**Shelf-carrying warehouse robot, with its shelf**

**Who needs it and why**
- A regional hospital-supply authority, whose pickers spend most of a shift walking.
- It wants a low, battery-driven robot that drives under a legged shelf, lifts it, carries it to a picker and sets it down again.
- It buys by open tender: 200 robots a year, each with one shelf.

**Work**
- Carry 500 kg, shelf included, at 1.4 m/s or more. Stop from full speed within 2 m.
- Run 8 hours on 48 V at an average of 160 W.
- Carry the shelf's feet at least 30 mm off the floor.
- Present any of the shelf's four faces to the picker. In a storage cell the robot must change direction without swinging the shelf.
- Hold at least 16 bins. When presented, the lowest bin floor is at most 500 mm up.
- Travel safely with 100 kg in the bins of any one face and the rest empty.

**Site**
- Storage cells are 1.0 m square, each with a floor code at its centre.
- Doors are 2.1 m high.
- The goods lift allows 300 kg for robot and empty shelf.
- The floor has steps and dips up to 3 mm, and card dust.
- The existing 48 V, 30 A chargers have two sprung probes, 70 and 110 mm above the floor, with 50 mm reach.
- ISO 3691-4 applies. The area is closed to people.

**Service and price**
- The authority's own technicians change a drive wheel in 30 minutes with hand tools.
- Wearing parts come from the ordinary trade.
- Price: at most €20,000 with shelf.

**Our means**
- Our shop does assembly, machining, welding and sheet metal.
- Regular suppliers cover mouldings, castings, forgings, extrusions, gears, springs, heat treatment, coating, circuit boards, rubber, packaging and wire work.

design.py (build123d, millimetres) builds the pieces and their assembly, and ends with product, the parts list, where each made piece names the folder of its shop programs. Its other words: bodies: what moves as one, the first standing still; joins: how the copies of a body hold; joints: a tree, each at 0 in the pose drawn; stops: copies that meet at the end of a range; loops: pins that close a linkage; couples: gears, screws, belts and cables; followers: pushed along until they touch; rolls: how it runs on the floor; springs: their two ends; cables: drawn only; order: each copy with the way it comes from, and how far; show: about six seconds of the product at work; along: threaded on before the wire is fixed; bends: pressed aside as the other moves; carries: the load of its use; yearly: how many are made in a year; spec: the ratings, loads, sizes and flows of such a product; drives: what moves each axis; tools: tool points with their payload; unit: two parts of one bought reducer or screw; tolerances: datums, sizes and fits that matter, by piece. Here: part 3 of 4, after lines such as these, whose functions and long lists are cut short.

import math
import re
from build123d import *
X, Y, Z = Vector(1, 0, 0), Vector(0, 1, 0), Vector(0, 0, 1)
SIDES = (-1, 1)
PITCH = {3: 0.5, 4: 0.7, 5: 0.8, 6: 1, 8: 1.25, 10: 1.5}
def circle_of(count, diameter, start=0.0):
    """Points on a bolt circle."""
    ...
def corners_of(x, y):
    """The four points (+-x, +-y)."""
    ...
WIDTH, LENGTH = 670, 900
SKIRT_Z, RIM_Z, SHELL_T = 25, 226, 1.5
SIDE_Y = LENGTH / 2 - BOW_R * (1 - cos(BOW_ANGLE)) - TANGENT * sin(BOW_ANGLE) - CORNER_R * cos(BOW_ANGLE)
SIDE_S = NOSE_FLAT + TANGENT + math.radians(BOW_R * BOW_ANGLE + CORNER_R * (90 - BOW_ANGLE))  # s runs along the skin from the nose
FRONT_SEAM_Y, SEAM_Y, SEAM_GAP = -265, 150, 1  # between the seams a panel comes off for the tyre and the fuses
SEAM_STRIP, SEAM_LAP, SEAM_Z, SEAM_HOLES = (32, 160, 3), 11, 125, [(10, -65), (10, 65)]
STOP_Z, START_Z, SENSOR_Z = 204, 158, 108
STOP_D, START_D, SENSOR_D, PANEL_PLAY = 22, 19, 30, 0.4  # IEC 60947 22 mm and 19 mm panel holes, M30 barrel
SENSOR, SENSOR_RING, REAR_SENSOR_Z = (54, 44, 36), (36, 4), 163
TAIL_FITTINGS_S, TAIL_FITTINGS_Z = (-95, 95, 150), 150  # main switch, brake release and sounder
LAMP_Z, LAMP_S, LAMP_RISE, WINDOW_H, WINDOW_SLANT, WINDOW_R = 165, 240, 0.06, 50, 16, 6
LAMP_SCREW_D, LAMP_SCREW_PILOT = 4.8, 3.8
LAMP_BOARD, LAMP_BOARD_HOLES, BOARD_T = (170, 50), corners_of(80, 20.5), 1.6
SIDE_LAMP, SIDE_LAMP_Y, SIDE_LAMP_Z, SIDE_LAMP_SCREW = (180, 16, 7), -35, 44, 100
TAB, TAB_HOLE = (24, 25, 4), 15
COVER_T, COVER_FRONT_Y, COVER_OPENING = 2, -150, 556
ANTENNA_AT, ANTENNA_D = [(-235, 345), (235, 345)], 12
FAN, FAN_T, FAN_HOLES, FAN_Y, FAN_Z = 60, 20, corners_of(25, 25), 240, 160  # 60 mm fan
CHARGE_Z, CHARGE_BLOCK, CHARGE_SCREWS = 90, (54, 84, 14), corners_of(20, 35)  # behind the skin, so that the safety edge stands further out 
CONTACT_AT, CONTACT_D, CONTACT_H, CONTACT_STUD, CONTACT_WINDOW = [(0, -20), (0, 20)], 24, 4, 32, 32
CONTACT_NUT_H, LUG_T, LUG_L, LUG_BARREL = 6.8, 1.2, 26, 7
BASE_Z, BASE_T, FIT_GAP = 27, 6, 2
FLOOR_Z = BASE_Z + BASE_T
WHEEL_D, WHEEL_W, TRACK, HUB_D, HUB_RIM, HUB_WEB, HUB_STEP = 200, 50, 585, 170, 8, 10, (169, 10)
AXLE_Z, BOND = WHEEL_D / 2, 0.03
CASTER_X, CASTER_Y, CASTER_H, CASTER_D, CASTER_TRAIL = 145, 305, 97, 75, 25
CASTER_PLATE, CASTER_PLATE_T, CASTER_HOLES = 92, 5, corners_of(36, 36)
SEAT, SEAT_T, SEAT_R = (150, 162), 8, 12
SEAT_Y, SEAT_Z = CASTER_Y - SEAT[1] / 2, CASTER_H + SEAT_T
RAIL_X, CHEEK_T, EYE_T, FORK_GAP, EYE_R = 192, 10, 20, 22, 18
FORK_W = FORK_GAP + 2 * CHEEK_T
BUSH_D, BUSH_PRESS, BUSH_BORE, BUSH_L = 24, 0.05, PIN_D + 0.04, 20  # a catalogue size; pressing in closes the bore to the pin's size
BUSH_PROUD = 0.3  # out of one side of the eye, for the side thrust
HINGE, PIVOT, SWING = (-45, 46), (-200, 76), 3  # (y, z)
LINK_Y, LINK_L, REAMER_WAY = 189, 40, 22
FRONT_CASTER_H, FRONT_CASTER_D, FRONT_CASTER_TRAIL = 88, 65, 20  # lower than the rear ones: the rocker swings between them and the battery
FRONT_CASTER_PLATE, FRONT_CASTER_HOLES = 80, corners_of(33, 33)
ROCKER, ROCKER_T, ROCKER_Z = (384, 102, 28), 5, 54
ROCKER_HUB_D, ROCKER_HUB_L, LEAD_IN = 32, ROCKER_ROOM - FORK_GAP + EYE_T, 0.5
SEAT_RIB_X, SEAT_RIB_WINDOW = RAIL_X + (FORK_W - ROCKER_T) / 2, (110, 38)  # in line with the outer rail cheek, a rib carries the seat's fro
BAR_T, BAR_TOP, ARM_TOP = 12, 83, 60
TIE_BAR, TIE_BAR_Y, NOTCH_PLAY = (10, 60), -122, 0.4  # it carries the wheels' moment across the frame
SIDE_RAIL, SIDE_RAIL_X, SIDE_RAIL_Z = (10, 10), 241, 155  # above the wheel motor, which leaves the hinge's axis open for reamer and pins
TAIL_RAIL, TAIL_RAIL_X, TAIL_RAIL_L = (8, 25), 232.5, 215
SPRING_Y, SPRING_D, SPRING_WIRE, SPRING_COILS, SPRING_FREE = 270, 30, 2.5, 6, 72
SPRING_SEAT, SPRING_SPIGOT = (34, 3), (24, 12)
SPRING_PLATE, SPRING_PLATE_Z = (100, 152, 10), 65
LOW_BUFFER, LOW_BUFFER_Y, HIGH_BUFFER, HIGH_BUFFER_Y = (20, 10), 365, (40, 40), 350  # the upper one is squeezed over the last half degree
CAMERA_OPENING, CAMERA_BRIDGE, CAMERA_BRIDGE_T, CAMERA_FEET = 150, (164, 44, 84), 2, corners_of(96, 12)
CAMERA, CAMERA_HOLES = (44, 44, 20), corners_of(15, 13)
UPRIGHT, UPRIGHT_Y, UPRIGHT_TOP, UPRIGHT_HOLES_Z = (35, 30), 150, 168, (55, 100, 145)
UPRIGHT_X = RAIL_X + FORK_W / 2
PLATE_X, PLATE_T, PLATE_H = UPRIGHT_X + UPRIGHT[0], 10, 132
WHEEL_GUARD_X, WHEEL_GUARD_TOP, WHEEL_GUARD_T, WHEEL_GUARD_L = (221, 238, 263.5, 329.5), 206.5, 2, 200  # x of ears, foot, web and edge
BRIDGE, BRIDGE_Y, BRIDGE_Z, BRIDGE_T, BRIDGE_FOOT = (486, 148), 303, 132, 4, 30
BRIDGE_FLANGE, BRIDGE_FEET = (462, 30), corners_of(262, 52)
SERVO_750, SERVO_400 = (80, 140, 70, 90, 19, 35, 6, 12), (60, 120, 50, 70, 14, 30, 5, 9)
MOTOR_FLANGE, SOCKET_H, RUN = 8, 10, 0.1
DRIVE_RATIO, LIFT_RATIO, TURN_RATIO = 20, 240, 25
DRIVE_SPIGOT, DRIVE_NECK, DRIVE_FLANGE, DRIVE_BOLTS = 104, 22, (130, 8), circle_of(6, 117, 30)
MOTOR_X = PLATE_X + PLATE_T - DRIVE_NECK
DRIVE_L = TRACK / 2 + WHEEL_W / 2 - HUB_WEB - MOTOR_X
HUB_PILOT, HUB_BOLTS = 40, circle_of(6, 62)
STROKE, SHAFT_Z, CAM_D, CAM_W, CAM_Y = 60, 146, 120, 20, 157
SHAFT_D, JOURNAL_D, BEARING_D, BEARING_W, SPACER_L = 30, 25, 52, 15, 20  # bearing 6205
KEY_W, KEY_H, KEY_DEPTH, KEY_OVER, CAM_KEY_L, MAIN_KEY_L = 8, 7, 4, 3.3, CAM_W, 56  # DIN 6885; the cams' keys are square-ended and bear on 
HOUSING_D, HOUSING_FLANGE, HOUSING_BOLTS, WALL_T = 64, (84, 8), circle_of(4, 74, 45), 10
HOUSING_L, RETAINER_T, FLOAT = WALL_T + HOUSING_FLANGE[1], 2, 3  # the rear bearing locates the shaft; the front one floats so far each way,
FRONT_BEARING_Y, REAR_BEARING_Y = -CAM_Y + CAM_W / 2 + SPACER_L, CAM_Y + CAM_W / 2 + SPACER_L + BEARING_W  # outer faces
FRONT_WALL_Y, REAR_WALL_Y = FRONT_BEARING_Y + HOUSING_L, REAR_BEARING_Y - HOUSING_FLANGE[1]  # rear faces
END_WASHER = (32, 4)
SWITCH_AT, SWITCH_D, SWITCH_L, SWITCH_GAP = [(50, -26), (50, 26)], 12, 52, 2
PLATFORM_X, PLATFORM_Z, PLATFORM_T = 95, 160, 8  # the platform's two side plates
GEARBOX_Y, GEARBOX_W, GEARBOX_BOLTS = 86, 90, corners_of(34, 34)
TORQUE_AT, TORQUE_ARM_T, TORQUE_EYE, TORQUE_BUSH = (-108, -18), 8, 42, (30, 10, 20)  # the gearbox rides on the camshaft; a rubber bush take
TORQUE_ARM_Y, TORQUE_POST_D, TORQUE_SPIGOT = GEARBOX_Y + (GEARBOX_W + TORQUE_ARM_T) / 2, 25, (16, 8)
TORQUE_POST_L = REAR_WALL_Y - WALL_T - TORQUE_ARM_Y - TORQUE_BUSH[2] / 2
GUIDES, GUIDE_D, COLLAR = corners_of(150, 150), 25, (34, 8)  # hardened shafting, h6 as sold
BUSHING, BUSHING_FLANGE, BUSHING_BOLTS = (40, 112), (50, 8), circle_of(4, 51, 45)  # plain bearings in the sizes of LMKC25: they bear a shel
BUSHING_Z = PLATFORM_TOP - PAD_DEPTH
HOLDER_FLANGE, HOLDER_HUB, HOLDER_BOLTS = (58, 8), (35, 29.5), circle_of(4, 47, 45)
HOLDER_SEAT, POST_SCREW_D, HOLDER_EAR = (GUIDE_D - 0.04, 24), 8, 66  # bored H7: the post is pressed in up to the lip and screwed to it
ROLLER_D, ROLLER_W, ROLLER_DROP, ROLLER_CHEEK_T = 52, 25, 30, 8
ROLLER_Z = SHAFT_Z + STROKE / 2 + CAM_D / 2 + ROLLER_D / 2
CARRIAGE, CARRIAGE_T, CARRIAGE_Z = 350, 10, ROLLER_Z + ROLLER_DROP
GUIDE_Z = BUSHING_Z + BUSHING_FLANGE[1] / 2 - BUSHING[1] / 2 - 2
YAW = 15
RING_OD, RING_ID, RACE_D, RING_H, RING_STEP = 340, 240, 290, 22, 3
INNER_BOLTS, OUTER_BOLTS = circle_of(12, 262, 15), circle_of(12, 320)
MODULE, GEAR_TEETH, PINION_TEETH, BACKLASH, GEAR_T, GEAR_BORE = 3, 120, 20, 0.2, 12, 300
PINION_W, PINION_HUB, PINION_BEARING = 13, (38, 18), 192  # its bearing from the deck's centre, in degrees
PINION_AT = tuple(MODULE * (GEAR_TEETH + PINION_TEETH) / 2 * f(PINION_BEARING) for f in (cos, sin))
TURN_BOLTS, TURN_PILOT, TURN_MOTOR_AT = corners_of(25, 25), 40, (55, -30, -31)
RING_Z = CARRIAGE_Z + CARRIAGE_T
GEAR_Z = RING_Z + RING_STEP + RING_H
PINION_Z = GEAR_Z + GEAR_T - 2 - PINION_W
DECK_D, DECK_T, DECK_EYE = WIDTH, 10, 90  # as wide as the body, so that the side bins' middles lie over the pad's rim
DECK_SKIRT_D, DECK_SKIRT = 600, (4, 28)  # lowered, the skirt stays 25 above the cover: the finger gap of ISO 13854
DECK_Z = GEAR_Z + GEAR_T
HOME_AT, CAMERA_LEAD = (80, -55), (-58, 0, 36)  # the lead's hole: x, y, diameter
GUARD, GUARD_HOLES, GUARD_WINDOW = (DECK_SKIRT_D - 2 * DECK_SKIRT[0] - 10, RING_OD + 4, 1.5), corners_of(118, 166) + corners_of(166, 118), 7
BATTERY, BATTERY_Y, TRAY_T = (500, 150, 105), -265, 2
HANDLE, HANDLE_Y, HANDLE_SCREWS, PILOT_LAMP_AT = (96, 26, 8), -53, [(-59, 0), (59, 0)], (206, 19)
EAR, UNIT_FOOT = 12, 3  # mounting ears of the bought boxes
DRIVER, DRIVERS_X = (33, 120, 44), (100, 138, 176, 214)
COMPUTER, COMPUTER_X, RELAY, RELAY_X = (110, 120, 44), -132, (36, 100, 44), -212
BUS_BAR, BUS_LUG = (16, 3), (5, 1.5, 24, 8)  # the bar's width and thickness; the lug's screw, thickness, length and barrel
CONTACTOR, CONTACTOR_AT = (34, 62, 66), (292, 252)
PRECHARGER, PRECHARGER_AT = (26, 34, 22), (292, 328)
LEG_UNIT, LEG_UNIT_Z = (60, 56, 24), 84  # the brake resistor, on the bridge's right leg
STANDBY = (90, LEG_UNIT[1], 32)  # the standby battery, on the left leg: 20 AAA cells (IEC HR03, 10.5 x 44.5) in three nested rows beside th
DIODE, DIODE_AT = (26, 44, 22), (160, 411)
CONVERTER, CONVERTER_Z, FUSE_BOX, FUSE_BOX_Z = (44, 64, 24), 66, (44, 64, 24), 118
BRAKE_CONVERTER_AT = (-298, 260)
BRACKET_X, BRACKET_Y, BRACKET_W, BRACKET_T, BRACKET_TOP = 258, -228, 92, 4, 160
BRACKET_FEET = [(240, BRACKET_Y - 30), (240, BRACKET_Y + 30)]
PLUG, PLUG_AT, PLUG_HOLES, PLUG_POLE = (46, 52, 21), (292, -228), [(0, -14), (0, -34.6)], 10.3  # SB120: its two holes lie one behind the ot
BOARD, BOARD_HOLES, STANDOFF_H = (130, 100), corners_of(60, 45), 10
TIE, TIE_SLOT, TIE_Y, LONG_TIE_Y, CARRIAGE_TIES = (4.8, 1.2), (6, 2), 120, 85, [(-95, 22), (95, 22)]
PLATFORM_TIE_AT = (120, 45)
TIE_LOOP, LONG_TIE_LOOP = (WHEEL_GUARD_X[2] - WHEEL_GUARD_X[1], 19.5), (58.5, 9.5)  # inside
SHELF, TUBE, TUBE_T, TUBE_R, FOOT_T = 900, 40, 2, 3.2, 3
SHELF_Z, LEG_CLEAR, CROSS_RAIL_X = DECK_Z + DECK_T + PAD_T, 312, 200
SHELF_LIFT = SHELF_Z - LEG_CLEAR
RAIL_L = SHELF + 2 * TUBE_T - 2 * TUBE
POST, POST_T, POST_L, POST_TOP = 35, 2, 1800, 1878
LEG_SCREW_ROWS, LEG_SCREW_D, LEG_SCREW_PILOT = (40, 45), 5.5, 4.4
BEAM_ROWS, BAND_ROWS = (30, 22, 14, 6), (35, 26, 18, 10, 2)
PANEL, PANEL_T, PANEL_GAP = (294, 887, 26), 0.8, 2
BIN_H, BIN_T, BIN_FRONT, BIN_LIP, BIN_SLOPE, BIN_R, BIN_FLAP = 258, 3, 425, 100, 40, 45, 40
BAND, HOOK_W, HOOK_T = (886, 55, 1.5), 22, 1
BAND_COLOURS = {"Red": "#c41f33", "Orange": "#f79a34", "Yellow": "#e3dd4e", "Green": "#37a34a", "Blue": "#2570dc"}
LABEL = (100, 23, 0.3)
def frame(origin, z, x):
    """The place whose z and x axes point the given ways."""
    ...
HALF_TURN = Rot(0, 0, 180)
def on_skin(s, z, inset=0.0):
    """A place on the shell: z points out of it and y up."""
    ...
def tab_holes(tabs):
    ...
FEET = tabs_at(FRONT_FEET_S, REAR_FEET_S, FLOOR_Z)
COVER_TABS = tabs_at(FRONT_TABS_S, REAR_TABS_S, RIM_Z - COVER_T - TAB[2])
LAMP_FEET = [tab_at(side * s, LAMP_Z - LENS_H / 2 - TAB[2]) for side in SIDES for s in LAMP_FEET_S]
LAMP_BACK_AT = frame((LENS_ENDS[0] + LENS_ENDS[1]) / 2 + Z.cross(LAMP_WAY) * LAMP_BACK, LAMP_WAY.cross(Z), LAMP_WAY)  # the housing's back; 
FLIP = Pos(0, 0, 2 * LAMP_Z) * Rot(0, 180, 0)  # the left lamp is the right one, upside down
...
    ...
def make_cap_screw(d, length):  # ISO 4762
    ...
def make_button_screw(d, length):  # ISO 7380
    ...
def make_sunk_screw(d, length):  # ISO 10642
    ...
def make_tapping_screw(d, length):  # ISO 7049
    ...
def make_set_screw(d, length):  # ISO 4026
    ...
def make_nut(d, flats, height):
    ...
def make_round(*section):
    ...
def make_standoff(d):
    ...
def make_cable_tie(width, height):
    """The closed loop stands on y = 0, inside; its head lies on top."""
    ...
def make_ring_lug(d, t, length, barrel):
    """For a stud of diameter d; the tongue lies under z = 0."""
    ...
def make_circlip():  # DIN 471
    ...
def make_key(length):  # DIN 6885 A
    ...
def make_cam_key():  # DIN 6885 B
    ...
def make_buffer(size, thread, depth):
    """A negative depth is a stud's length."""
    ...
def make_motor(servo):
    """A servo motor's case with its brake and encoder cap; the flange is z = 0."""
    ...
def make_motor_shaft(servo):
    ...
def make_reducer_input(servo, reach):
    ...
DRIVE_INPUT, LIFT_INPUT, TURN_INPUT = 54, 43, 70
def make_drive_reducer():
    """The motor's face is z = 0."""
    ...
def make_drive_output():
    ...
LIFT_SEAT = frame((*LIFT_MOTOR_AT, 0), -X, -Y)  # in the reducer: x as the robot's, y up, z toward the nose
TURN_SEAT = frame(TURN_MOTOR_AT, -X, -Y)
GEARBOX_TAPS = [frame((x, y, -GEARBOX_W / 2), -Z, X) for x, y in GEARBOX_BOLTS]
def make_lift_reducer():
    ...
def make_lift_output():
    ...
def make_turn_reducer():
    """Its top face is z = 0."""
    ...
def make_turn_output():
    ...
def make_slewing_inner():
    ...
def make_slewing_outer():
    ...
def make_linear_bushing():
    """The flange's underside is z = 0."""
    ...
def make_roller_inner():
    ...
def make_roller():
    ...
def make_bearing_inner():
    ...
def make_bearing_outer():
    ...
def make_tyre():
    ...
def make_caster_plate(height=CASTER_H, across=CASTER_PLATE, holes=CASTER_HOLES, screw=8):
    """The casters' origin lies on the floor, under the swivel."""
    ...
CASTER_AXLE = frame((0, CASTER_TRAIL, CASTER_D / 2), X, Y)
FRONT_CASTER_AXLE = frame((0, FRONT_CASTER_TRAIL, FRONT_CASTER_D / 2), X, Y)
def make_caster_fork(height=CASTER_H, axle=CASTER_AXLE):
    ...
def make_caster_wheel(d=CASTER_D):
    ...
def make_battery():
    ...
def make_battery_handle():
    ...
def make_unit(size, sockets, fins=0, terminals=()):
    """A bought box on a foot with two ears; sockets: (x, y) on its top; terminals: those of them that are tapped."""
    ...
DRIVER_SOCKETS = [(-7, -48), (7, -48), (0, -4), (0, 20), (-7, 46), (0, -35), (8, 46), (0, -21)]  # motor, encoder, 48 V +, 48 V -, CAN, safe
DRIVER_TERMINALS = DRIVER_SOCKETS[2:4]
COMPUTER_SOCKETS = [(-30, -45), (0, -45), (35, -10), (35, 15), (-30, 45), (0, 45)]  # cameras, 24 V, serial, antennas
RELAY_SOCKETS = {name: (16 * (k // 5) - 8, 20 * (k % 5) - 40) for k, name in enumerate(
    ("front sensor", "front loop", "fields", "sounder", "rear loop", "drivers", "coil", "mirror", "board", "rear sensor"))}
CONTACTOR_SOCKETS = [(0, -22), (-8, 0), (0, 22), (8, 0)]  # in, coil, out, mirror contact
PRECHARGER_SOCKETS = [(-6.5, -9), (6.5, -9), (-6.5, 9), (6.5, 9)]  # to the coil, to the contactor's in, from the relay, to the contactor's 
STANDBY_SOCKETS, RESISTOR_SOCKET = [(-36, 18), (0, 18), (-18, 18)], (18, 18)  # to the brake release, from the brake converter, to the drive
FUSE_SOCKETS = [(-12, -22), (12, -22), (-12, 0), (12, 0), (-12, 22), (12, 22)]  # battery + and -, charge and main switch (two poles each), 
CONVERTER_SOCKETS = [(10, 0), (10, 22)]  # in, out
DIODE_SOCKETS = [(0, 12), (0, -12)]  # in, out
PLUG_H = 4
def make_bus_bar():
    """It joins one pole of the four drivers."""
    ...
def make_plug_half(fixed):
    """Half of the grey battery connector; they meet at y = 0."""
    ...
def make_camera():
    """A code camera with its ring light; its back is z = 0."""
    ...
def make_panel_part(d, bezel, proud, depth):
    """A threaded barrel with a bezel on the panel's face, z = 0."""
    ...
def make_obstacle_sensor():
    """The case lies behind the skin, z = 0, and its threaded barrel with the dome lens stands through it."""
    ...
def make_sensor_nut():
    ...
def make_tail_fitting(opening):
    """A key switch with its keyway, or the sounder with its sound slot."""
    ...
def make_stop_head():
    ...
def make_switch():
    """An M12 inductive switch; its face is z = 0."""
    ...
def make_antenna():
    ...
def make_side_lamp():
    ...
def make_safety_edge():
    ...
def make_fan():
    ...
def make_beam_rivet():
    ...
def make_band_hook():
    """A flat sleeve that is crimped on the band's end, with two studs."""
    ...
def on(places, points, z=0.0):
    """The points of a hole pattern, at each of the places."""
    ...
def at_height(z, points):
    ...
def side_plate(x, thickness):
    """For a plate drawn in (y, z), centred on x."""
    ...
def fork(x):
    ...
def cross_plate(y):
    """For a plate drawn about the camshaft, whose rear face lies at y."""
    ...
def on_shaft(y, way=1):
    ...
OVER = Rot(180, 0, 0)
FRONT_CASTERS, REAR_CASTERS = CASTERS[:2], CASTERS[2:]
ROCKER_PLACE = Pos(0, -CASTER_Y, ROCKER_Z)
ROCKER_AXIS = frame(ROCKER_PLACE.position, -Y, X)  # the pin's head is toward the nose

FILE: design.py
ROCKER_BUSHES = [ROCKER_AXIS * Pos(0, 0, side * ((ROCKER_HUB_L - BUSH_L) / 2 + BUSH_PROUD)) for side in (1, -1)]
ROCKER_PIN = ROCKER_AXIS * Pos(0, 0, SEAT[1] / 2)
AXLES = [frame((side * MOTOR_X, 0, AXLE_Z), X * side, Y * side) for side in SIDES]
WHEELS = [axle * Pos(0, 0, DRIVE_L + HUB_WEB - WHEEL_W) for axle in AXLES]
DRIVE_PLATES = [axle * Pos(0, 0, DRIVE_NECK - PLATE_T) for axle in AXLES]
LIFT_REDUCER = cross_plate(GEARBOX_Y)
TURN_REDUCER = Pos(*PINION_AT, CARRIAGE_Z)
MOTORS = [*AXLES, LIFT_REDUCER * LIFT_SEAT]
TURN_MOTOR = TURN_REDUCER * TURN_SEAT
PINION_TURN = Rot(0, 0, PINION_BEARING - 180 + 180 / PINION_TEETH)
PINION = Pos(*PINION_AT, PINION_Z) * PINION_TURN
TURN = Rot(0, 0, YAW)
ROLLERS = [frame((0, side * CAM_Y, ROLLER_Z), -Y, -X) for side in SIDES]  # both pins have their heads toward the nose, and their tails away from the battery
PIVOTS = [frame((side * RAIL_X, *eye), X * side, Y * side) for eye in (HINGE, PIVOT) for side in SIDES] + [frame((0, LINK_Y, HINGE[1] + k * LINK_L), -X, Y) for k in (0, 1)]
PINS = PIVOTS + [roller * HALF_TURN for roller in ROLLERS]
TORQUE_POST = cross_plate(REAR_WALL_Y - WALL_T) * Pos(*TORQUE_AT)
HOLDERS = at_height(RING_Z, GUIDES)
HOUSINGS = [frame((0, FRONT_BEARING_Y, SHAFT_Z), -Y, X), frame((0, REAR_BEARING_Y, SHAFT_Z), Y, X)]
SHAFT_CAPS = [on_shaft(-CAM_Y - CAM_W / 2, -1), on_shaft(REAR_BEARING_Y)]
SPRING_SEATS = [Pos(0, SPRING_Y, SPRING_PLATE_Z + SPRING_PLATE[2]), Pos(0, SPRING_Y, BRIDGE_Z) * OVER]
CAM_SWITCHES = on([cross_plate(-CAM_Y + CAM_W / 2 + SWITCH_GAP)], SWITCH_AT)
HOME_SWITCH = Pos(*HOME_AT, DECK_Z - 6 - SWITCH_GAP)
SWITCH_NUTS = [*on([cross_plate(FRONT_WALL_Y)], SWITCH_AT, WALL_T), *on([cross_plate(FRONT_WALL_Y)], SWITCH_AT, -4), Pos(*HOME_AT, RING_Z), Pos(*HOME_AT, CARRIAGE_Z - 4)]
CAMERAS = [Pos(0, 0, FLOOR_Z + CAMERA_BRIDGE[2] - CAMERA_BRIDGE_T) * OVER, Pos(0, 0, RING_Z)]
BRIDGE_TOP = Pos(0, BRIDGE_Y, BRIDGE_Z + BRIDGE_T)
DRIVERS = [BRIDGE_TOP * Pos(x, 0) for x in DRIVERS_X]
COMPUTER_PLACE, RELAY_PLACE, CONTACTOR_PLACE = BRIDGE_TOP * Pos(COMPUTER_X, 0), BRIDGE_TOP * Pos(RELAY_X, 0), Pos(*CONTACTOR_AT, FLOOR_Z)
CONVERTER_PLACE, FUSE_PLACE = (frame((BRACKET_X, BRACKET_Y, z), X, -Z) for z in (CONVERTER_Z, FUSE_BOX_Z))
DIODE_PLACE, PRECHARGER_PLACE = frame((*DIODE_AT, FLOOR_Z), Z, Y), Pos(*PRECHARGER_AT, FLOOR_Z)
BRAKE_CONVERTER_PLACE = Pos(*BRAKE_CONVERTER_AT, FLOOR_Z) * HALF_TURN
STANDBY_PLACE, RESISTOR_PLACE = (frame((side * BRIDGE[0] / 2, BRIDGE_Y, LEG_UNIT_Z), X * side, Y * side) for side in SIDES)
BUS_BARS = on([BRIDGE_TOP], DRIVER_TERMINALS, DRIVER[2] + PLUG_H)
BUS_LUGS = [bar * frame((DRIVERS_X[-1], 0, BUS_BAR[1]), -Z, X) for bar in BUS_BARS]
BUS_SCREWS = [bar * Pos(x, 0, BUS_BAR[1] + BUS_LUG[1] * (x == DRIVERS_X[-1])) for bar in BUS_BARS for x in DRIVERS_X]
UNITS = [*[(place, DRIVER) for place in DRIVERS], (COMPUTER_PLACE, COMPUTER), (RELAY_PLACE, RELAY), (STANDBY_PLACE, STANDBY), (RESISTOR_PLACE, LEG_UNIT),
         (CONTACTOR_PLACE, CONTACTOR), (PRECHARGER_PLACE, PRECHARGER), (DIODE_PLACE, DIODE), (CONVERTER_PLACE, CONVERTER), (FUSE_PLACE, FUSE_BOX), (BRAKE_CONVERTER_PLACE, CONVERTER)]
PLUG_PLACE = Pos(*PLUG_AT, BRACKET_TOP)
TRAY = Pos(0, BATTERY_Y, SEAT_Z)
BATTERY_TOP = TRAY * Pos(0, 0, TRAY_T + BATTERY[2])
LAMPS = [FLIP, Location()]
LAMP_BOARDS = [lamp * LAMP_BACK_AT * Pos(0, 0, -BOARD_T) for lamp in LAMPS]
SIDE_LAMPS = [on_skin(side * (SIDE_S + SIDE_Y + SIDE_LAMP_Y), SIDE_LAMP_Z) for side in SIDES]
STOPS = [on_skin(0, STOP_Z), HALF_TURN * on_skin(0, STOP_Z)]
SENSORS = [on_skin(0, SENSOR_Z), HALF_TURN * on_skin(0, REAR_SENSOR_Z)]
TAIL_FITTINGS = [HALF_TURN * on_skin(s, TAIL_FITTINGS_Z) for s in TAIL_FITTINGS_S]
SEAMS = [frame((side * (WIDTH / 2 - SHELL_T), y, SEAM_Z), -X * side, Y * way) for y, way in ((FRONT_SEAM_Y, 1), (SEAM_Y, -1)) for side in SIDES]
CHARGE = HALF_TURN * on_skin(0, CHARGE_Z, SHELL_T + CHARGE_BLOCK[2])
LUGS = [place * HALF_TURN for place in on([CHARGE], CONTACT_AT, -CONTACT_NUT_H)]
FAN_PLACE = HALF_TURN * on_skin(SIDE_S + SIDE_Y - FAN_Y, FAN_Z)
UPRIGHTS = corners_of(UPRIGHT_X + UPRIGHT[0] / 2, UPRIGHT_Y)
TIES = [frame((-WHEEL_GUARD_X[2] + TIE_LOOP[0] / 2, side * TIE_Y, UPRIGHT_TOP), -Y, X) for side in SIDES] + [frame((x, y, RING_Z), Y, X) for x, y in CARRIAGE_TIES]
TIES += [frame((side * PLATFORM_TIE_AT[0], PLATFORM_TIE_AT[1], PLATFORM_Z), -Y, X) for side in SIDES]
LONG_TIES = [frame((WHEEL_GUARD_X[3] - LONG_TIE_LOOP[0] / 2, side * LONG_TIE_Y, WHEEL_GUARD_TOP - WHEEL_GUARD_T), -Y, X) for side in SIDES]
NUT_H, BUTTON_DEPTH = 5, 28
INSIDE, INSIDE_BOW = Pos(0, 0, -SHELL_T - NUT_H), Pos(0, 0, -SHELL_T - NUT_H - 0.06)  # in the bow a nut bears on its corners

FACES = [TURN * Rot(0, 0, 90 * k) for k in range(4)]  # the shelf's front, right, rear and left
EDGE, INNER = -(SHELF + 2 * TUBE_T - TUBE) / 2, POST_T - SHELF / 2
LEGS = [face * Pos(EDGE, EDGE, SHELF_LIFT + FOOT_T) for face in FACES]
RAILS = [face * frame((-RAIL_L / 2, EDGE, SHELF_Z + TUBE / 2), X, Y) for face in FACES] + [TURN * frame((side * CROSS_RAIL_X, -RAIL_L / 2, SHELF_Z + TUBE / 2), Y, X) for side in SIDES]
OUTRIGGERS = [face * frame((CROSS_RAIL_X + TUBE / 2, 0, SHELF_Z + TUBE / 2), X, Y) for face in FACES[::2]]
PANELS = [(FACES[0] if tier else FACES[1]) * Pos(k * (PANEL[0] + PANEL_GAP), 0, z) for tier, z in enumerate(TIERS_Z) for k in (-1, 0, 1)]  # the lowest lie across the cross rails
BEAMS = [face * Pos(0, INNER, z) for z in TIERS_Z[1:] for face in FACES]
BANDS = [[face * frame((0, INNER, hooked_z(row + 0.5)), -Y, X) for face in FACES] for row in BAND_ROWS]
HOOKS = [place for tier in BANDS for place in on(tier, [(side * (SHELF - POST) / 2, 0) for side in SIDES])]
BEHIND_HOOK = Pos(0, 0, -HOOK_T - BAND[2])
LABELS = [TURN * frame((0, -SHELF / 2 - TUBE_T, SHELF_Z + TUBE / 2), -Y, X)] + [TURN * frame((0, INNER, z - 12.5), -Y, X) for z in TIERS_Z[1:]]


def each(places, piece):
    return [place * piece for place in places]


if __name__ == "__main__":
    band = make_band()
    assembly = Compound(children=[
        Pos(0, 0, BASE_Z) * make_base_plate(),  # Base plate-1
        *each([caster * Pos(0, 0, CASTER_H) for caster in REAR_CASTERS], make_caster_seat()),  # Caster seat
        ROCKER_PLACE * make_rocker_seat(),  # Rocker seat-1
        *each([side_plate(side * SEAT_RIB_X, ROCKER_T) * Pos(-CASTER_Y, FLOOR_Z) for side in SIDES], make_seat_rib()),  # Seat rib
        ROCKER_PLACE * make_caster_rocker(),  # Caster rocker-1
        ROCKER_AXIS * make_rocker_hub(),  # Rocker hub-1
        ROCKER_PIN * make_rocker_pin(),  # Rocker pin-1
        *each(fork(-RAIL_X) + fork(RAIL_X), make_rail_cheek()),  # Rail cheek
        *each([Pos(x, y, FLOOR_Z) * Rot(0, 0, 180 * (x < 0)) for x, y in UPRIGHTS], make_upright()),  # Upright
        Pos(0, TIE_BAR_Y, FLOOR_Z) * make_tie_bar(),  # Tie bar-1
        *each([frame((side * SIDE_RAIL_X, 0, SIDE_RAIL_Z), Z, Y) for side in SIDES], make_side_rail()),  # Side rail
        *each([frame((side * TAIL_RAIL_X, UPRIGHT_Y + (UPRIGHT[1] + TAIL_RAIL_L) / 2, FLOOR_Z), Z, Y) for side in SIDES], make_tail_rail()),  # Tail rail
        *each([side_plate(side * RAIL_X, EYE_T) for side in SIDES], make_swing_arm()),  # Swing arm
        Pos(0, SEAT_Y - BAR_T / 2, FLOOR_Z) * make_cross_bar(),  # Cross bar-1
        *each(fork(0), make_bar_lug()),  # Bar lug
        Pos(0, SEAT_Y, SPRING_PLATE_Z) * make_spring_plate(),  # Spring plate-1
        side_plate(0, EYE_T) * Pos(LINK_Y, HINGE[1]) * make_link(),  # Link-1
        *each([pivot * Pos(0, 0, -BUSH_L / 2) for pivot in each(PIVOTS, Pos(0, 0, BUSH_PROUD)) + ROCKER_BUSHES], make_bush()),  # Bush
        *each([pin * Pos(0, 0, FORK_W / 2) for pin in PINS], make_pivot_pin()),  # Pivot pin
        *each([pin * Pos(0, 0, FORK_W / 2 - PIN_GROOVE[1] + 0.05) for pin in PINS] + [ROCKER_PIN * Pos(0, 0, 0.05 - ROCKER_GROOVE[1])], make_circlip()),  # Circlip
        *each(SPRING_SEATS, make_spring_seat()),  # Spring seat
        SPRING_SEATS[0] * Pos(0, 0, -SPRING_PLATE[2]) * OVER * make_button_screw(6, 25),  # Lower seat screw-1
        SPRING_SEATS[1] * Pos(0, 0, -BRIDGE_T) * OVER * make_button_screw(6, 16),  # Upper seat screw-1
        SPRING_SEATS[0] * Pos(0, 0, SPRING_SEAT[1]) * make_spring(),  # Suspension spring-1
        Pos(0, LOW_BUFFER_Y, FLOOR_Z) * make_buffer(LOW_BUFFER, 6, -6),  # Lower buffer-1
        Pos(0, HIGH_BUFFER_Y, BRIDGE_Z) * OVER * make_buffer(HIGH_BUFFER, 8, 10),  # Upper buffer-1
        Pos(0, HIGH_BUFFER_Y, BRIDGE_Z + BRIDGE_T) * make_button_screw(8, 12),  # Buffer screw-1
        *each(REAR_CASTERS, make_caster_plate()),  # Caster plate
        *each(REAR_CASTERS, make_caster_fork()),  # Caster fork
        *each([caster * CASTER_AXLE for caster in REAR_CASTERS], make_caster_wheel()),  # Caster wheel
        *each([place * OVER for place in on(REAR_CASTERS, CASTER_HOLES, CASTER_H - CASTER_PLATE_T)], make_cap_screw(8, 14)),  # Caster screw
        *each(FRONT_CASTERS, make_caster_plate(FRONT_CASTER_H, FRONT_CASTER_PLATE, FRONT_CASTER_HOLES, 6)),  # Front caster plate
        *each(FRONT_CASTERS, make_caster_fork(FRONT_CASTER_H, FRONT_CASTER_AXLE)),  # Front caster fork
        *each([caster * FRONT_CASTER_AXLE for caster in FRONT_CASTERS], make_caster_wheel(FRONT_CASTER_D)),  # Front caster wheel
        *each([place * OVER for place in on(FRONT_CASTERS, FRONT_CASTER_HOLES, FRONT_CASTER_H - CASTER_PLATE_T)], make_cap_screw(6, 12)),  # Front caster screw

        *each(DRIVE_PLATES, make_drive_plate()),  # Drive plate
        *each(on(DRIVE_PLATES, DRIVE_PLATE_HOLES, PLATE_T), make_cap_screw(8, 25)),  # Drive plate screw
        *each(AXLES, make_drive_reducer()),  # Drive reducer
        *each(AXLES, make_reducer_input(SERVO_750, DRIVE_INPUT)),  # Drive reducer input
        *each(AXLES, make_drive_output()),  # Drive reducer output
        *each(on(AXLES, DRIVE_BOLTS, DRIVE_NECK + DRIVE_FLANGE[1]), make_cap_screw(6, 16)),  # Drive reducer screw
        *each(MOTORS, make_motor(SERVO_750)),  # Servo motor
        *each(MOTORS, make_motor_shaft(SERVO_750)),  # Servo rotor
        *each([place * OVER for place in on(MOTORS, circle_of(4, SERVO_750[3], 45), -MOTOR_FLANGE) + on([TURN_MOTOR], circle_of(4, SERVO_400[3], 45), -MOTOR_FLANGE)], make_cap_screw(5, 16)),  # Motor screw
        *each(WHEELS, make_wheel_hub()),  # Wheel hub
        *each(WHEELS, make_tyre()),  # Tyre
        *each(on(WHEELS, HUB_BOLTS, WHEEL_W), make_cap_screw(8, 20)),  # Wheel screw
        *each([half * Pos(0, 0, UPRIGHT_TOP) for half in (HALF_TURN, Location())], make_wheel_guard()),  # Wheel guard
        *each(at_height(UPRIGHT_TOP + WHEEL_GUARD_T, UPRIGHTS), make_button_screw(4, 8)),  # Wheel guard screw

        Pos(0, 0, PLATFORM_Z) * make_platform_plate(),  # Platform plate-1
        Pos(0, 0, PLATFORM_Z) * make_left_platform_plate(),  # Left platform plate-1
        *each([cross_plate(FRONT_WALL_Y), cross_plate(REAR_WALL_Y)], make_bearing_wall()),  # Bearing wall
        cross_plate(TORQUE_ARM_Y + TORQUE_ARM_T / 2) * make_torque_arm(),  # Torque arm-1
        TORQUE_POST * make_torque_post(),  # Torque post-1
        TORQUE_POST * Pos(0, 0, TORQUE_POST_L) * make_tube(*TORQUE_BUSH, 0.5),  # Torque bush-1
        TORQUE_POST * Pos(0, 0, TORQUE_POST_L + TORQUE_BUSH[2]) * make_cap_screw(10, 35),  # Torque bush screw-1
        *each([side_plate(side * RAIL_X, EYE_T) for side in SIDES], make_pivot_lug()),  # Pivot lug
        *each(fork(0), make_wall_lug()),  # Wall lug
        LIFT_REDUCER * make_lift_reducer(),  # Lift reducer-1
        MOTORS[2] * make_reducer_input(SERVO_750, LIFT_INPUT),  # Lift reducer input-1
        LIFT_REDUCER * make_lift_output(),  # Lift reducer output-1
        *each([LIFT_REDUCER * tap * Pos(0, 0, TORQUE_ARM_T) for tap in GEARBOX_TAPS], make_button_screw(8, 20)),  # Lift reducer screw
        on_shaft(0) * make_camshaft(),  # Camshaft-1
        *each([on_shaft(side * CAM_Y - CAM_W / 2) for side in SIDES], make_cam()),  # Cam
        *each([frame((0, y, SHAFT_Z + d / 2 - KEY_DEPTH), Z, Y) for y, d, _ in SHAFT_KEYS[::2]], make_cam_key()),  # Cam key
        frame((0, GEARBOX_Y, SHAFT_Z + SHAFT_D / 2 - KEY_DEPTH), Z, Y) * make_key(MAIN_KEY_L),  # Reducer key-1
        *each([on_shaft(side * CAM_Y + CAM_W / 2) for side in SIDES], make_cam_spacer()),  # Cam spacer
        on_shaft(GEARBOX_Y + GEARBOX_W / 2) * make_gearbox_spacer(),  # Gearbox spacer-1
        HOUSINGS[0] * make_floating_housing(),  # Floating housing-1
        HOUSINGS[1] * make_bearing_housing(),  # Bearing housing-1
        HOUSINGS[1] * make_bearing_retainer(),  # Bearing retainer-1
        *each([housing * Pos(0, 0, -BEARING_W) for housing in HOUSINGS], make_bearing_outer()),  # Bearing outer ring
        *each([housing * Pos(0, 0, -BEARING_W) for housing in HOUSINGS], make_bearing_inner()),  # Bearing inner ring
        *each(on(HOUSINGS[:1], HOUSING_BOLTS, FLOAT) + on(HOUSINGS[1:], HOUSING_BOLTS, RETAINER_T), make_cap_screw(5, 20)),  # Housing screw
        *each(SHAFT_CAPS, make_end_washer()),  # End washer
        *each([cap * Pos(0, 0, END_WASHER[1]) for cap in SHAFT_CAPS], make_cap_screw(8, 20)),  # Shaft end screw
        *each([*CAM_SWITCHES, HOME_SWITCH], make_switch()),  # Proximity switch
        *each(SWITCH_NUTS, make_nut(SWITCH_D, 17, 4)),  # Switch nut
        *each(at_height(BUSHING_Z, GUIDES), make_linear_bushing()),  # Linear bushing

        *each(on(at_height(BUSHING_Z, GUIDES), BUSHING_BOLTS, BUSHING_FLANGE[1]), make_cap_screw(5, 16)),  # Bushing screw
        *each(at_height(GUIDE_Z, GUIDES), make_guide_post()),  # Guide post
        *each([place * OVER for place in at_height(GUIDE_Z - COLLAR[1], GUIDES)], make_guide_collar()),  # Guide collar
        *each([place * OVER for place in at_height(GUIDE_Z - COLLAR[1], GUIDES)], make_sunk_screw(10, 25)),  # Collar screw
        *each(HOLDERS, make_post_holder()),  # Post holder
        *each(on(HOLDERS, [(0, 0)], HOLDER_HUB[1]), make_sunk_screw(POST_SCREW_D, 20)),  # Post screw
        *each(on(HOLDERS, HOLDER_BOLTS, HOLDER_FLANGE[1]), make_cap_screw(6, 16)),  # Guide screw
        Pos(0, 0, CARRIAGE_Z) * make_carriage(),  # Carriage-1
        *each([frame((0, side * CAM_Y + y, ROLLER_Z), -Y, X) for side in SIDES for y in (ROLLER_CHEEK_T - FORK_W / 2, FORK_W / 2)], make_roller_cheek()),  # Roller cheek
        *each(ROLLERS, make_roller_inner()),  # Roller inner ring
        *each(ROLLERS, make_roller()),  # Track roller

        TURN_REDUCER * make_turn_reducer(),  # Turntable reducer-1
        TURN_MOTOR * make_reducer_input(SERVO_400, TURN_INPUT),  # Turntable reducer input-1
        TURN_REDUCER * PINION_TURN * make_turn_output(),  # Turntable reducer output-1
        *each(on([TURN_REDUCER], TURN_BOLTS, CARRIAGE_T), make_cap_screw(6, 20)),  # Turntable reducer screw
        TURN_MOTOR * make_motor(SERVO_400),  # Turntable motor-1
        TURN_MOTOR * make_motor_shaft(SERVO_400),  # Turntable rotor-1
        PINION * make_pinion(),  # Pinion-1
        PINION * frame((PINION_KEY_TO - 0.3 + 6, 0, -PINION_HUB[1] / 2), X, Y) * make_set_screw(4, 6),  # Pinion set screw-1
        Pos(0, 0, RING_Z) * make_slewing_inner(),  # Slewing inner ring-1
        TURN * Pos(0, 0, RING_Z) * make_slewing_outer(),  # Slewing outer ring-1
        *each(at_height(RING_Z + RING_H - 7, INNER_BOLTS), make_cap_screw(8, 25)),  # Slewing ring screw
        *each(at_height(RING_Z, GUARD_HOLES), make_standoff(4)),  # Guard standoff
        Pos(0, 0, RING_Z + STANDOFF_H) * make_gear_guard(),  # Gear guard-1
        *each(at_height(RING_Z + STANDOFF_H + GUARD[2], GUARD_HOLES), make_button_screw(4, 6)),  # Guard screw
        TURN * Pos(0, 0, GEAR_Z) * make_ring_gear(),  # Ring gear-1
        TURN * Pos(0, 0, DECK_Z) * make_deck_plate(),  # Deck plate-1
        TURN * Pos(0, 0, DECK_Z - DECK_SKIRT[1]) * make_deck_skirt(),  # Deck skirt-1
        TURN * Pos(0, 0, DECK_Z + DECK_T) * make_deck_pad(),  # Deck pad-1
        *each(on([TURN], OUTER_BOLTS, DECK_Z + DECK_T), make_sunk_screw(8, 40)),  # Deck screw
        TURN * Pos(*HOME_AT, DECK_Z) * OVER * make_cap_screw(6, 10),  # Home target-1

        Pos(0, 0, FLOOR_Z) * make_camera_bridge(),  # Camera bridge-1
        *each(at_height(FLOOR_Z + CAMERA_BRIDGE_T, CAMERA_FEET) + at_height(FLOOR_Z + CAMERA_BRIDGE[2], CAMERA_HOLES), make_button_screw(4, 8)),  # Camera bridge screw
        *each(CAMERAS, make_camera()),  # Code camera
        *each([place * OVER for place in at_height(CARRIAGE_Z, CAMERA_HOLES)], make_button_screw(4, 16)),  # Camera screw
        Pos(0, BRIDGE_Y, FLOOR_Z) * make_rear_bridge(),  # Rear bridge-1
        *each(on([Pos(0, BRIDGE_Y)], BRIDGE_FEET, FLOOR_Z + BRIDGE_T), make_cap_screw(6, 10)),  # Bridge screw
        *each(at_height(FLOOR_Z + TAB[2], tab_holes(FEET)) + at_height(FLOOR_Z + BRACKET_T, BRACKET_FEET), make_cap_screw(5, 10)),  # Base screw
        *each(DRIVERS, make_unit(DRIVER, DRIVER_SOCKETS, 5, DRIVER_TERMINALS)),  # Servo driver
        *each(BUS_BARS, make_bus_bar()),  # Bus bar
        *each(BUS_LUGS, make_ring_lug(*BUS_LUG)),  # Bus lug
        *each(BUS_SCREWS, make_button_screw(BUS_LUG[0], 10)),  # Bus screw
        RESISTOR_PLACE * make_unit(LEG_UNIT, [RESISTOR_SOCKET], 2),  # Brake resistor-1
        STANDBY_PLACE * make_unit(STANDBY, STANDBY_SOCKETS),  # Standby battery-1
        PRECHARGER_PLACE * make_unit(PRECHARGER, PRECHARGER_SOCKETS),  # Precharge unit-1
        COMPUTER_PLACE * make_unit(COMPUTER, COMPUTER_SOCKETS, 5),  # Navigation computer-1
        RELAY_PLACE * make_unit(RELAY, RELAY_SOCKETS.values()),  # Safety relay-1
        CONTACTOR_PLACE * make_unit(CONTACTOR, CONTACTOR_SOCKETS),  # Contactor-1
        DIODE_PLACE * make_unit(DIODE, DIODE_SOCKETS),  # Charge diode-1
        *each([CONVERTER_PLACE, BRAKE_CONVERTER_PLACE], make_unit(CONVERTER, CONVERTER_SOCKETS, 2)),  # DC converter
        FUSE_PLACE * make_unit(FUSE_BOX, FUSE_SOCKETS),  # Fuse box-1
        *each([place for unit, size in UNITS for place in on([unit], ears_of(size), UNIT_FOOT)], make_button_screw(4, 8)),  # Unit screw
        *each(on([BRIDGE_TOP], BOARD_HOLES), make_standoff(3)),  # Standoff
        BRIDGE_TOP * Pos(0, 0, STANDOFF_H) * make_controller_board(),  # Controller board-1
        *each(on([BRIDGE_TOP], BOARD_HOLES, STANDOFF_H + BOARD_T), make_button_screw(3, 6)),  # Board screw
        Pos(BRACKET_X, BRACKET_Y, FLOOR_Z) * make_power_bracket(),  # Power bracket-1
        PLUG_PLACE * make_plug_half(True),  # Battery socket-1
        PLUG_PLACE * HALF_TURN * make_plug_half(False),  # Battery plug-1
        *each(on([PLUG_PLACE], PLUG_HOLES, PLUG[2]), make_cap_screw(4, 25)),  # Socket screw
        TRAY * make_battery_tray(),  # Battery tray-1
        TRAY * Pos(0, 0, TRAY_T) * make_battery(),  # Battery-1
        BATTERY_TOP * Pos(0, HANDLE_Y) * make_battery_handle(),  # Battery handle-1
        BATTERY_TOP * Pos(*PILOT_LAMP_AT) * make_round((0, -8), (6, -8), (6, 0), (8, 0), (8, 3, 2), (0, 3)),  # Battery lamp-1
        *each(on([BATTERY_TOP * Pos(0, HANDLE_Y)], HANDLE_SCREWS, 2), make_button_screw(4, 8)),  # Handle screw
        *each(on([TRAY], BATTERY_HOLES, TRAY_T + UNIT_FOOT), make_cap_screw(6, 12)),  # Battery screw
        *each(on([TRAY], TRAY_HOLES, TRAY_T), make_cap_screw(6, 10)),  # Tray screw
        *each(TIES, make_cable_tie(*TIE_LOOP)),  # Cable tie
        *each(LONG_TIES, make_cable_tie(*LONG_TIE_LOOP)),  # Long cable tie

        Location() * make_front_shell(),  # Front shell-1
        HALF_TURN * make_rear_shell(),  # Rear shell-1
        *each([side_plate(side * (WIDTH - SHELL_T) / 2, SHELL_T) for side in SIDES], make_side_panel()),  # Side panel
        *each(SEAMS, make_seam_strip()),  # Seam strip
        *each([place * OVER for place in on(SEAMS, SEAM_HOLES, -SHELL_T)], make_button_screw(4, 6)),  # Panel screw
        *each(FEET + LAMP_FEET, make_shell_foot()),  # Shell foot
        *each(COVER_TABS, make_shell_tab()),  # Shell tab
        *each([lamp * Pos(0, 0, LAMP_Z) for lamp in LAMPS], make_lamp_lens()),  # Lamp lens
        *each([lamp * Pos(0, 0, LAMP_Z) for lamp in LAMPS], make_lamp_housing()),  # Lamp housing
        *each(LAMP_BOARDS, make_lamp_board()),  # Lamp board
        *each([place * OVER for place in on(LAMP_BOARDS, LAMP_BOARD_HOLES)], make_button_screw(3, 5)),  # Lamp board screw
        *each([place * OVER for place in on(LAMP_FEET, [(0, TAB_HOLE)])], make_tapping_screw(LAMP_SCREW_D, 13)),  # Lamp screw
        *each(SIDE_LAMPS, make_side_lamp()),  # Side lamp
        *each([place * OVER for place in on(SIDE_LAMPS, [(side * SIDE_LAMP_SCREW / 2, 0) for side in SIDES], -SHELL_T)], make_button_screw(3, 6)),  # Side lamp screw
        *each([Pos(0, 0, SKIRT_Z), HALF_TURN * Pos(0, 0, SKIRT_Z)], make_safety_edge()),  # Safety edge
        *each(STOPS, make_panel_part(STOP_D, 29, 6, BUTTON_DEPTH)),  # Emergency stop body
        *each([stop * Pos(0, 0, 6) for stop in STOPS], make_stop_head()),  # Emergency stop button
        *each([stop * INSIDE for stop in STOPS], make_nut(STOP_D, 27, NUT_H)),  # Stop button nut
        on_skin(0, START_Z) * make_panel_part(START_D, 25, 3, BUTTON_DEPTH),  # Start button body-1
        on_skin(0, START_Z) * Pos(0, 0, 3) * make_round((0, 0), (10, 0), (10, 2, 1), (0, 2)),  # Start button-1
        on_skin(0, START_Z) * INSIDE * make_nut(START_D, 23, NUT_H),  # Start button nut-1
        *each(SENSORS, make_obstacle_sensor()),  # Obstacle sensor
        *each(SENSORS, make_sensor_nut()),  # Sensor nut
        TAIL_FITTINGS[0] * make_tail_fitting((9, 2)),  # Main switch-1
        TAIL_FITTINGS[1] * make_tail_fitting((9, 2)),  # Brake release switch-1
        TAIL_FITTINGS[2] * make_tail_fitting((12, 5)),  # Sounder-1
        *each([place * INSIDE_BOW for place in TAIL_FITTINGS], make_nut(START_D, 23, NUT_H)),  # Fitting nut
        CHARGE * make_charge_block(),  # Charge block-1
        *each(on([CHARGE], CHARGE_SCREWS, CHARGE_BLOCK[2] + SHELL_T), make_button_screw(4, 12)),  # Charge block screw
        *each(on([CHARGE], CONTACT_AT, CHARGE_BLOCK[2]), make_charge_contact()),  # Charge contact
        *each([*LUGS, *on(LUGS, [(0, 0)], -LUG_T - CONTACT_NUT_H)], make_nut(8, 13, CONTACT_NUT_H)),  # Contact nut
        *each(LUGS, make_ring_lug(8, LUG_T, LUG_L, LUG_BARREL)),  # Ring lug
        FAN_PLACE * Pos(0, 0, -SHELL_T) * make_fan(),  # Fan-1
        *each(on([FAN_PLACE], FAN_HOLES), make_tapping_screw(4.2, 13)),  # Fan screw
        *each([Pos(0, 0, RIM_Z) * Rot(0, 180, 0), Pos(0, 0, RIM_Z - COVER_T)], make_top_cover()),  # Top cover
        *each(at_height(RIM_Z, tab_holes(COVER_TABS)), make_button_screw(4, 6)),  # Cover screw
        *each(at_height(RIM_Z, ANTENNA_AT), make_antenna()),  # Antenna
        *each(at_height(RIM_Z - COVER_T - 4, ANTENNA_AT), make_nut(ANTENNA_D, 17, 4)),  # Antenna nut

        *each(LEGS, make_shelf_leg()),  # Shelf leg
        *each([leg * Pos(0, 0, -FOOT_T) for leg in LEGS], make_shelf_foot()),  # Shelf foot
        *each(RAILS, make_shelf_rail()),  # Shelf rail
        *each(OUTRIGGERS, make_shelf_outrigger()),  # Shelf outrigger
        TURN * Pos(0, 0, SHELF_Z + TUBE - 10) * make_code_plate(),  # Code plate-1
        *each([face * Pos(-SHELF / 2, -SHELF / 2, POST_TOP) for face in FACES], make_shelf_post()),  # Shelf post
        *each([leg * hole for leg in LEGS for hole in LEG_HOLES], make_tapping_screw(LEG_SCREW_D, 13)),  # Leg screw
        *each(BEAMS, make_shelf_beam()),  # Shelf beam
        *each(on([beam * Rot(90, 0, 0) for beam in BEAMS], BEAM_RIVETS), make_beam_rivet()),  # Beam rivet
        *each(PANELS, make_shelf_panel()),  # Shelf panel
        *each([face * Pos(0, -BIN_FRONT, z) for z in TIERS_Z for face in FACES[::2]], make_middle_bin()),  # Middle bin
        *each([face * Pos(0, -BIN_FRONT, z) for z in TIERS_Z for face in FACES[1::2]], make_side_bin()),  # Side bin
        *each(HOOKS, make_band_hook()),  # Band hook
        *each([place * BEHIND_HOOK for place in BANDS[0]], band),  # Red band
        *each([place * BEHIND_HOOK for place in BANDS[1]], band),  # Orange band
        *each([place * BEHIND_HOOK for place in BANDS[2]], band),  # Yellow band
        *each([place * BEHIND_HOOK for place in BANDS[3]], band),  # Green band
        *each([place * BEHIND_HOOK for place in BANDS[4]], band),  # Blue band
        *each(LABELS, make_flat(*LABEL, 1)),  # Tier label
    ])


# ---------------------------------------------------------------- product


def n(name, *numbers):
    """The names of these copies."""
    return [f"{name}-{k}" for k in numbers]


def run(name, first, last):
    return n(name, *range(first, last + 1))


def ones(*names):
    return [f"{name}-1" for name in names]


def joined(kind, these, those):
    return [[a, b, kind] for a in these for b in those]


def paired(kind, these, those):
    return [[a, b, kind] for a, b in zip(these, those, strict=True)]


def xyz(vector):
    return [round(v, 4) for v in vector]


def put(copies, way=None, travel=150):
    """A step of the order: one way in, or several moves from the place outward."""
    step = {"put": [copies] if isinstance(copies, str) else copies}
    if isinstance(way, list):
        return step | {"path": [xyz(move) for move in way]}
    return step | {"from": xyz(way), "travel": travel} if way is not None else step


def group(name, steps, way, travel=400):
    return [{"group": name, "steps": steps}, put("@" + name, way, travel)]


def up_of(place):
    return Plane(place).z_dir


def made(name, material, finish, **more):
    return {name: {"folder": name.lower().replace(" ", "_"), "material": material, "finish": finish, **more}}


def unit(bought, material, finish, grams, **more):
    return {"bought": bought, "material": material, "finish": finish, "grams": grams, **more}


def tapped(d, places, depth, pitch=None, male=False):
    """Threads that run along -z from each place."""
    return [{"male": male, "d": d, "pitch": pitch or PITCH[d], "from": xyz(place.position), "to": xyz((place * Pos(0, 0, -depth)).position)} for place in places]


def barrel(d, pitch, length):
    return tapped(d, [Location()], length, pitch, True)


def panel_nut(d, pitch, height, grams):
    return unit(f"panel nut M{d}x{pitch}", "brass", "nickel", grams, threads=tapped(d, [Pos(0, 0, height)], height, pitch))


def motor_taps(servo, seat):
    return tapped(5, [place * OVER for place in on([seat], circle_of(4, servo[3], 45))], 12)


S235, DC01, SHEET_ALU = "mild steel S235", "steel DC01", "aluminium 5052-H32"
FRAME_PAINT, GLOSS, SHELF_PAINT, ZINC, CARD = "#1d1e21 paint", "#0b0d12 paint", "#262832 paint", "zinc steel", "#b89b80 plastic"
SERVO = "brushless servo motor 48 V 750 W, 2.39 N m, 3000 rpm, with 3.2 N m brake and 1000-line encoder"
SMALL_SERVO = "brushless servo motor 48 V 400 W, 1.27 N m, 3000 rpm, with 1.3 N m brake and 1000-line encoder"
DRIVE_BOX = f"planetary gearbox {DRIVE_RATIO}:1, 90 N m, sealed, output flange for 6 kN of wheel load"
LIFT_BOX = f"helical-worm gearbox {LIFT_RATIO}:1, 300 N m, hollow shaft 30"
TURN_BOX = f"right-angle bevel planetary gearbox {TURN_RATIO}:1, 50 N m, 100 N m in a stop, shaft {PINION_BORE}"
SLEWING = "four-point ball slewing ring 240 x 340 x 25, sealed"
CASTER = "twin-wheel swivel caster 75 mm, polyurethane, 300 kg"
FRONT_CASTER = "twin-wheel swivel caster 65 mm, polyurethane, 300 kg"
ROLLER = "yoke track roller bearing 20 x 52 x 25, sealed"
PACK = "LiFePO4 battery pack 48 V 28 Ah, 56 A lasting and 110 A for 10 s, with protection board (BMS) and thermistors"
STOP = "emergency stop button 22 mm, 2 NC, 24 V"
START = "start button 19 mm, lit blue, 24 V"
CONNECTOR = "two-pole keyed battery connector SB120, 120 A"
SCREWS = {
    "Lower seat screw": "ISO7380 M6x25", "Upper seat screw": "ISO7380 M6x16", "Buffer screw": "ISO7380 M8x12", "Wheel guard screw": "ISO7380 M4x8",
    "Caster screw": "ISO4762 M8x14", "Front caster screw": "ISO4762 M6x12", "Drive plate screw": "ISO4762 M8x25", "Drive reducer screw": "ISO4762 M6x16",
    "Motor screw": "ISO4762 M5x16", "Wheel screw": "ISO4762 M8x20", "Lift reducer screw": "ISO7380 M8x20", "Housing screw": "ISO4762 M5x20",
    "Shaft end screw": "ISO4762 M8x20", "Bushing screw": "ISO4762 M5x16", "Collar screw": "ISO10642 M10x25", "Post screw": "ISO10642 M8x20", "Guide screw": "ISO4762 M6x16",
    "Turntable reducer screw": "ISO4762 M6x20", "Pinion set screw": "ISO4026 M4x6", "Slewing ring screw": "ISO4762 M8x25", "Deck screw": "ISO10642 M8x40",
    "Home target": "ISO4762 M6x10", "Camera bridge screw": "ISO7380 M4x8", "Camera screw": "ISO7380 M4x16", "Base screw": "ISO4762 M5x10",
    "Unit screw": "ISO7380 M4x8", "Board screw": "ISO7380 M3x6", "Bridge screw": "ISO4762 M6x10", "Socket screw": "ISO4762 M4x25",
    "Torque bush screw": "ISO4762 M10x35", "Bus screw": "ISO7380 M5x10", "Tray screw": "ISO4762 M6x10", "Panel screw": "ISO7380 M4x6",
    "Battery screw": "ISO4762 M6x12", "Handle screw": "ISO7380 M4x8", "Guard screw": "ISO7380 M4x6", "Lamp board screw": "ISO7380 M3x5", "Lamp screw": "TAPPING 4.8x13", "Side lamp screw": "ISO7380 M3x6",
    "Charge block screw": "ISO7380 M4x12", "Contact nut": "ISO4032 M8", "Fan screw": "TAPPING 4.2x13", "Cover screw": "ISO7380 M4x6", "Leg screw": "TAPPING 5.5x13",
}
DRY = ("Socket screw", "Side lamp screw", "Contact nut")  # on polycarbonate, or carrying current
LOCKS = {name: " with thread lock" for name, size in SCREWS.items() if size.startswith("ISO") and name not in DRY}
LOCKS |= {name: " with nylon patch" for name in ("Unit screw", "Bus screw")}  # on plastic cases and in terminals
PIECES = {
    **{k: v for name in ("Base plate", "Caster seat", "Rail cheek", "Upright", "Tie bar", "Side rail", "Tail rail", "Swing arm", "Cross bar", "Bar lug", "Spring plate", "Platform plate", "Bearing wall",
                         "Left platform plate", "Torque post", "Pivot lug", "Wall lug", "Carriage", "Roller cheek",
                         "Rocker seat", "Seat rib", "Caster rocker", "Rocker hub") for k, v in made(name, S235, FRAME_PAINT).items()},

    **made("Link", S235, ZINC),
    **made("Pivot pin", "steel C45", "steel"),
    **made("Rocker pin", "steel C45", "steel"),
    **made("Spring seat", "acetal (POM)", "black plastic"),
    **made("Suspension spring", "spring steel", "blackened steel"),
    **made("Drive plate", S235, ZINC),
    **made("Wheel hub", "cast iron", "dark grey paint"),
    **made("Camshaft", "alloy steel 42CrMo4", "steel"),
    **made("Cam", "case-hardening steel 16MnCr5", "steel"),
    **made("Cam spacer", "free-cutting steel 11SMnPb30", ZINC),
    **made("Gearbox spacer", "free-cutting steel 11SMnPb30", ZINC),
    **made("End washer", "free-cutting steel 11SMnPb30", ZINC),
    **made("Bearing housing", "steel C45", "blackened steel"),
    **made("Floating housing", "steel C45", "blackened steel"),
    **made("Bearing retainer", DC01, ZINC),
    **made("Guide post", "hardened shaft steel", "steel"),
    **made("Guide collar", "free-cutting steel 11SMnPb30", ZINC),
    **made("Post holder", "steel C45", "blackened steel"),
    **made("Torque arm", S235, ZINC),
    **made("Bus bar", "copper", "nickel"),
    **made("Pinion", "steel C45", "blackened steel"),
    **made("Ring gear", "steel C45", "blackened steel"),
    **made("Deck plate", SHEET_ALU, FRAME_PAINT),
    **made("Deck skirt", SHEET_ALU, FRAME_PAINT),
    **made("Gear guard", SHEET_ALU, FRAME_PAINT),
    **made("Deck pad", "rubber NBR", "black rubber"),
    **made("Camera bridge", DC01, ZINC),
    **made("Power bracket", SHEET_ALU, FRAME_PAINT),
    **made("Wheel guard", SHEET_ALU, FRAME_PAINT),
    **made("Battery tray", DC01, FRAME_PAINT),
    **made("Rear bridge", SHEET_ALU, "aluminium"),
    **made("Controller board", "FR4", "green plastic"),
    **made("Lamp board", "FR4", "white plastic"),
    **made("Front shell", DC01, GLOSS),
    **made("Rear shell", DC01, GLOSS),
    **made("Side panel", DC01, GLOSS),
    **made("Seam strip", S235, GLOSS),
    **made("Shell foot", S235, GLOSS),
    **made("Shell tab", S235, GLOSS),
    **made("Top cover", SHEET_ALU, GLOSS),
    **made("Lamp lens", "acrylic", "#c4f3ff plastic"),
    **made("Lamp housing", SHEET_ALU, FRAME_PAINT),
    **made("Charge block", "acetal (POM)", "black plastic"),
    **made("Charge contact", "brass C360", "nickel"),
    **{k: v for name in ("Shelf leg", "Shelf foot", "Shelf rail", "Shelf outrigger", "Code plate", "Shelf post") for k, v in made(name, S235, SHELF_PAINT).items()},
    **made("Shelf beam", DC01, SHELF_PAINT),
    **made("Shelf panel", DC01, SHELF_PAINT),
    # The bins are corrugated card with glued flaps; their creases are drawn as small radii
    **made("Middle bin", "card", CARD),
    **made("Side bin", "card", CARD),
    **{f"{colour} band": {"folder": "band", "material": "fabric", "finish": f"{code} plastic"} for colour, code in BAND_COLOURS.items()},
    **{name: {"bought": size + LOCKS.get(name, "")} for name, size in SCREWS.items()},
    "Circlip": unit("circlip DIN 471 20 x 1.2", "spring steel", "blackened steel", 1.3, flexible=True),
    "Bush": unit("plain bearing bush 20 x 24 x 20, solid bronze", "phosphor bronze", "bronze", 24),
    "Cam key": unit("parallel key DIN 6885 B 8 x 7 x 20", "steel", "steel", 9),
    "Reducer key": unit("parallel key DIN 6885 A 8 x 7 x 56", "steel", "steel", 24),
    "Lower buffer": unit("rubber buffer 20 x 10 with M6 stud", "rubber", "black rubber", 12, threads=barrel(6, 1, 6)),
    "Upper buffer": unit("rubber buffer 40 x 40, 70 Shore A, tapped M8", "rubber", "black rubber", 90, threads=tapped(8, [OVER], 10)),
    "Torque bush": unit("bonded bush 10 x 30 x 20 with inner and outer steel sleeves, 3 kN", "steel", "blackened steel", 50),
    "Caster plate": unit(CASTER, "steel", ZINC, 400),
    "Caster fork": unit(CASTER, "steel", ZINC, 480),
    "Caster wheel": unit(CASTER, "polyurethane", "#c9502a plastic", 420),
    "Front caster plate": unit(FRONT_CASTER, "steel", ZINC, 320),
    "Front caster fork": unit(FRONT_CASTER, "steel", ZINC, 460),
    "Front caster wheel": unit(FRONT_CASTER, "polyurethane", "#c9502a plastic", 315),
    "Tyre": unit("polyurethane tread 200 x 50, 93 Shore A, cast on the hub by a wheel coater", "polyurethane", "#2a2a2c plastic", 530),
    "Servo motor": unit(SERVO, "aluminium", "black paint", 2300),
    "Servo rotor": unit(SERVO, "steel", "steel", 900),
    "Turntable motor": unit(SMALL_SERVO, "aluminium", "black paint", 1200),
    "Turntable rotor": unit(SMALL_SERVO, "steel", "steel", 450),
    "Drive reducer": unit(DRIVE_BOX, "steel", "blackened steel", 2000, threads=motor_taps(SERVO_750, Location())),
    "Drive reducer input": unit(DRIVE_BOX, "steel", "steel", 120),
    "Drive reducer output": unit(DRIVE_BOX, "steel", "steel", 950, threads=tapped(8, at_height(DRIVE_L, HUB_BOLTS), 14)),
    "Lift reducer": unit(LIFT_BOX, "aluminium", "#3c5f8f paint", 5100, threads=motor_taps(SERVO_750, LIFT_SEAT) + tapped(8, GEARBOX_TAPS, 16)),
    "Lift reducer input": unit(LIFT_BOX, "steel", "steel", 120),
    "Lift reducer output": unit(LIFT_BOX, "steel", "steel", 2300),
    "Turntable reducer": unit(TURN_BOX, "aluminium", "#3c5f8f paint", 1200, threads=motor_taps(SERVO_400, TURN_SEAT) + tapped(6, at_height(0, TURN_BOLTS), 12)),
    "Turntable reducer input": unit(TURN_BOX, "steel", "steel", 110),
    "Turntable reducer output": unit(TURN_BOX, "steel", "steel", 450),
    "Bearing outer ring": {"bought": "BEARING 6205"},
    "Bearing inner ring": {"bought": "BEARING 6205"},
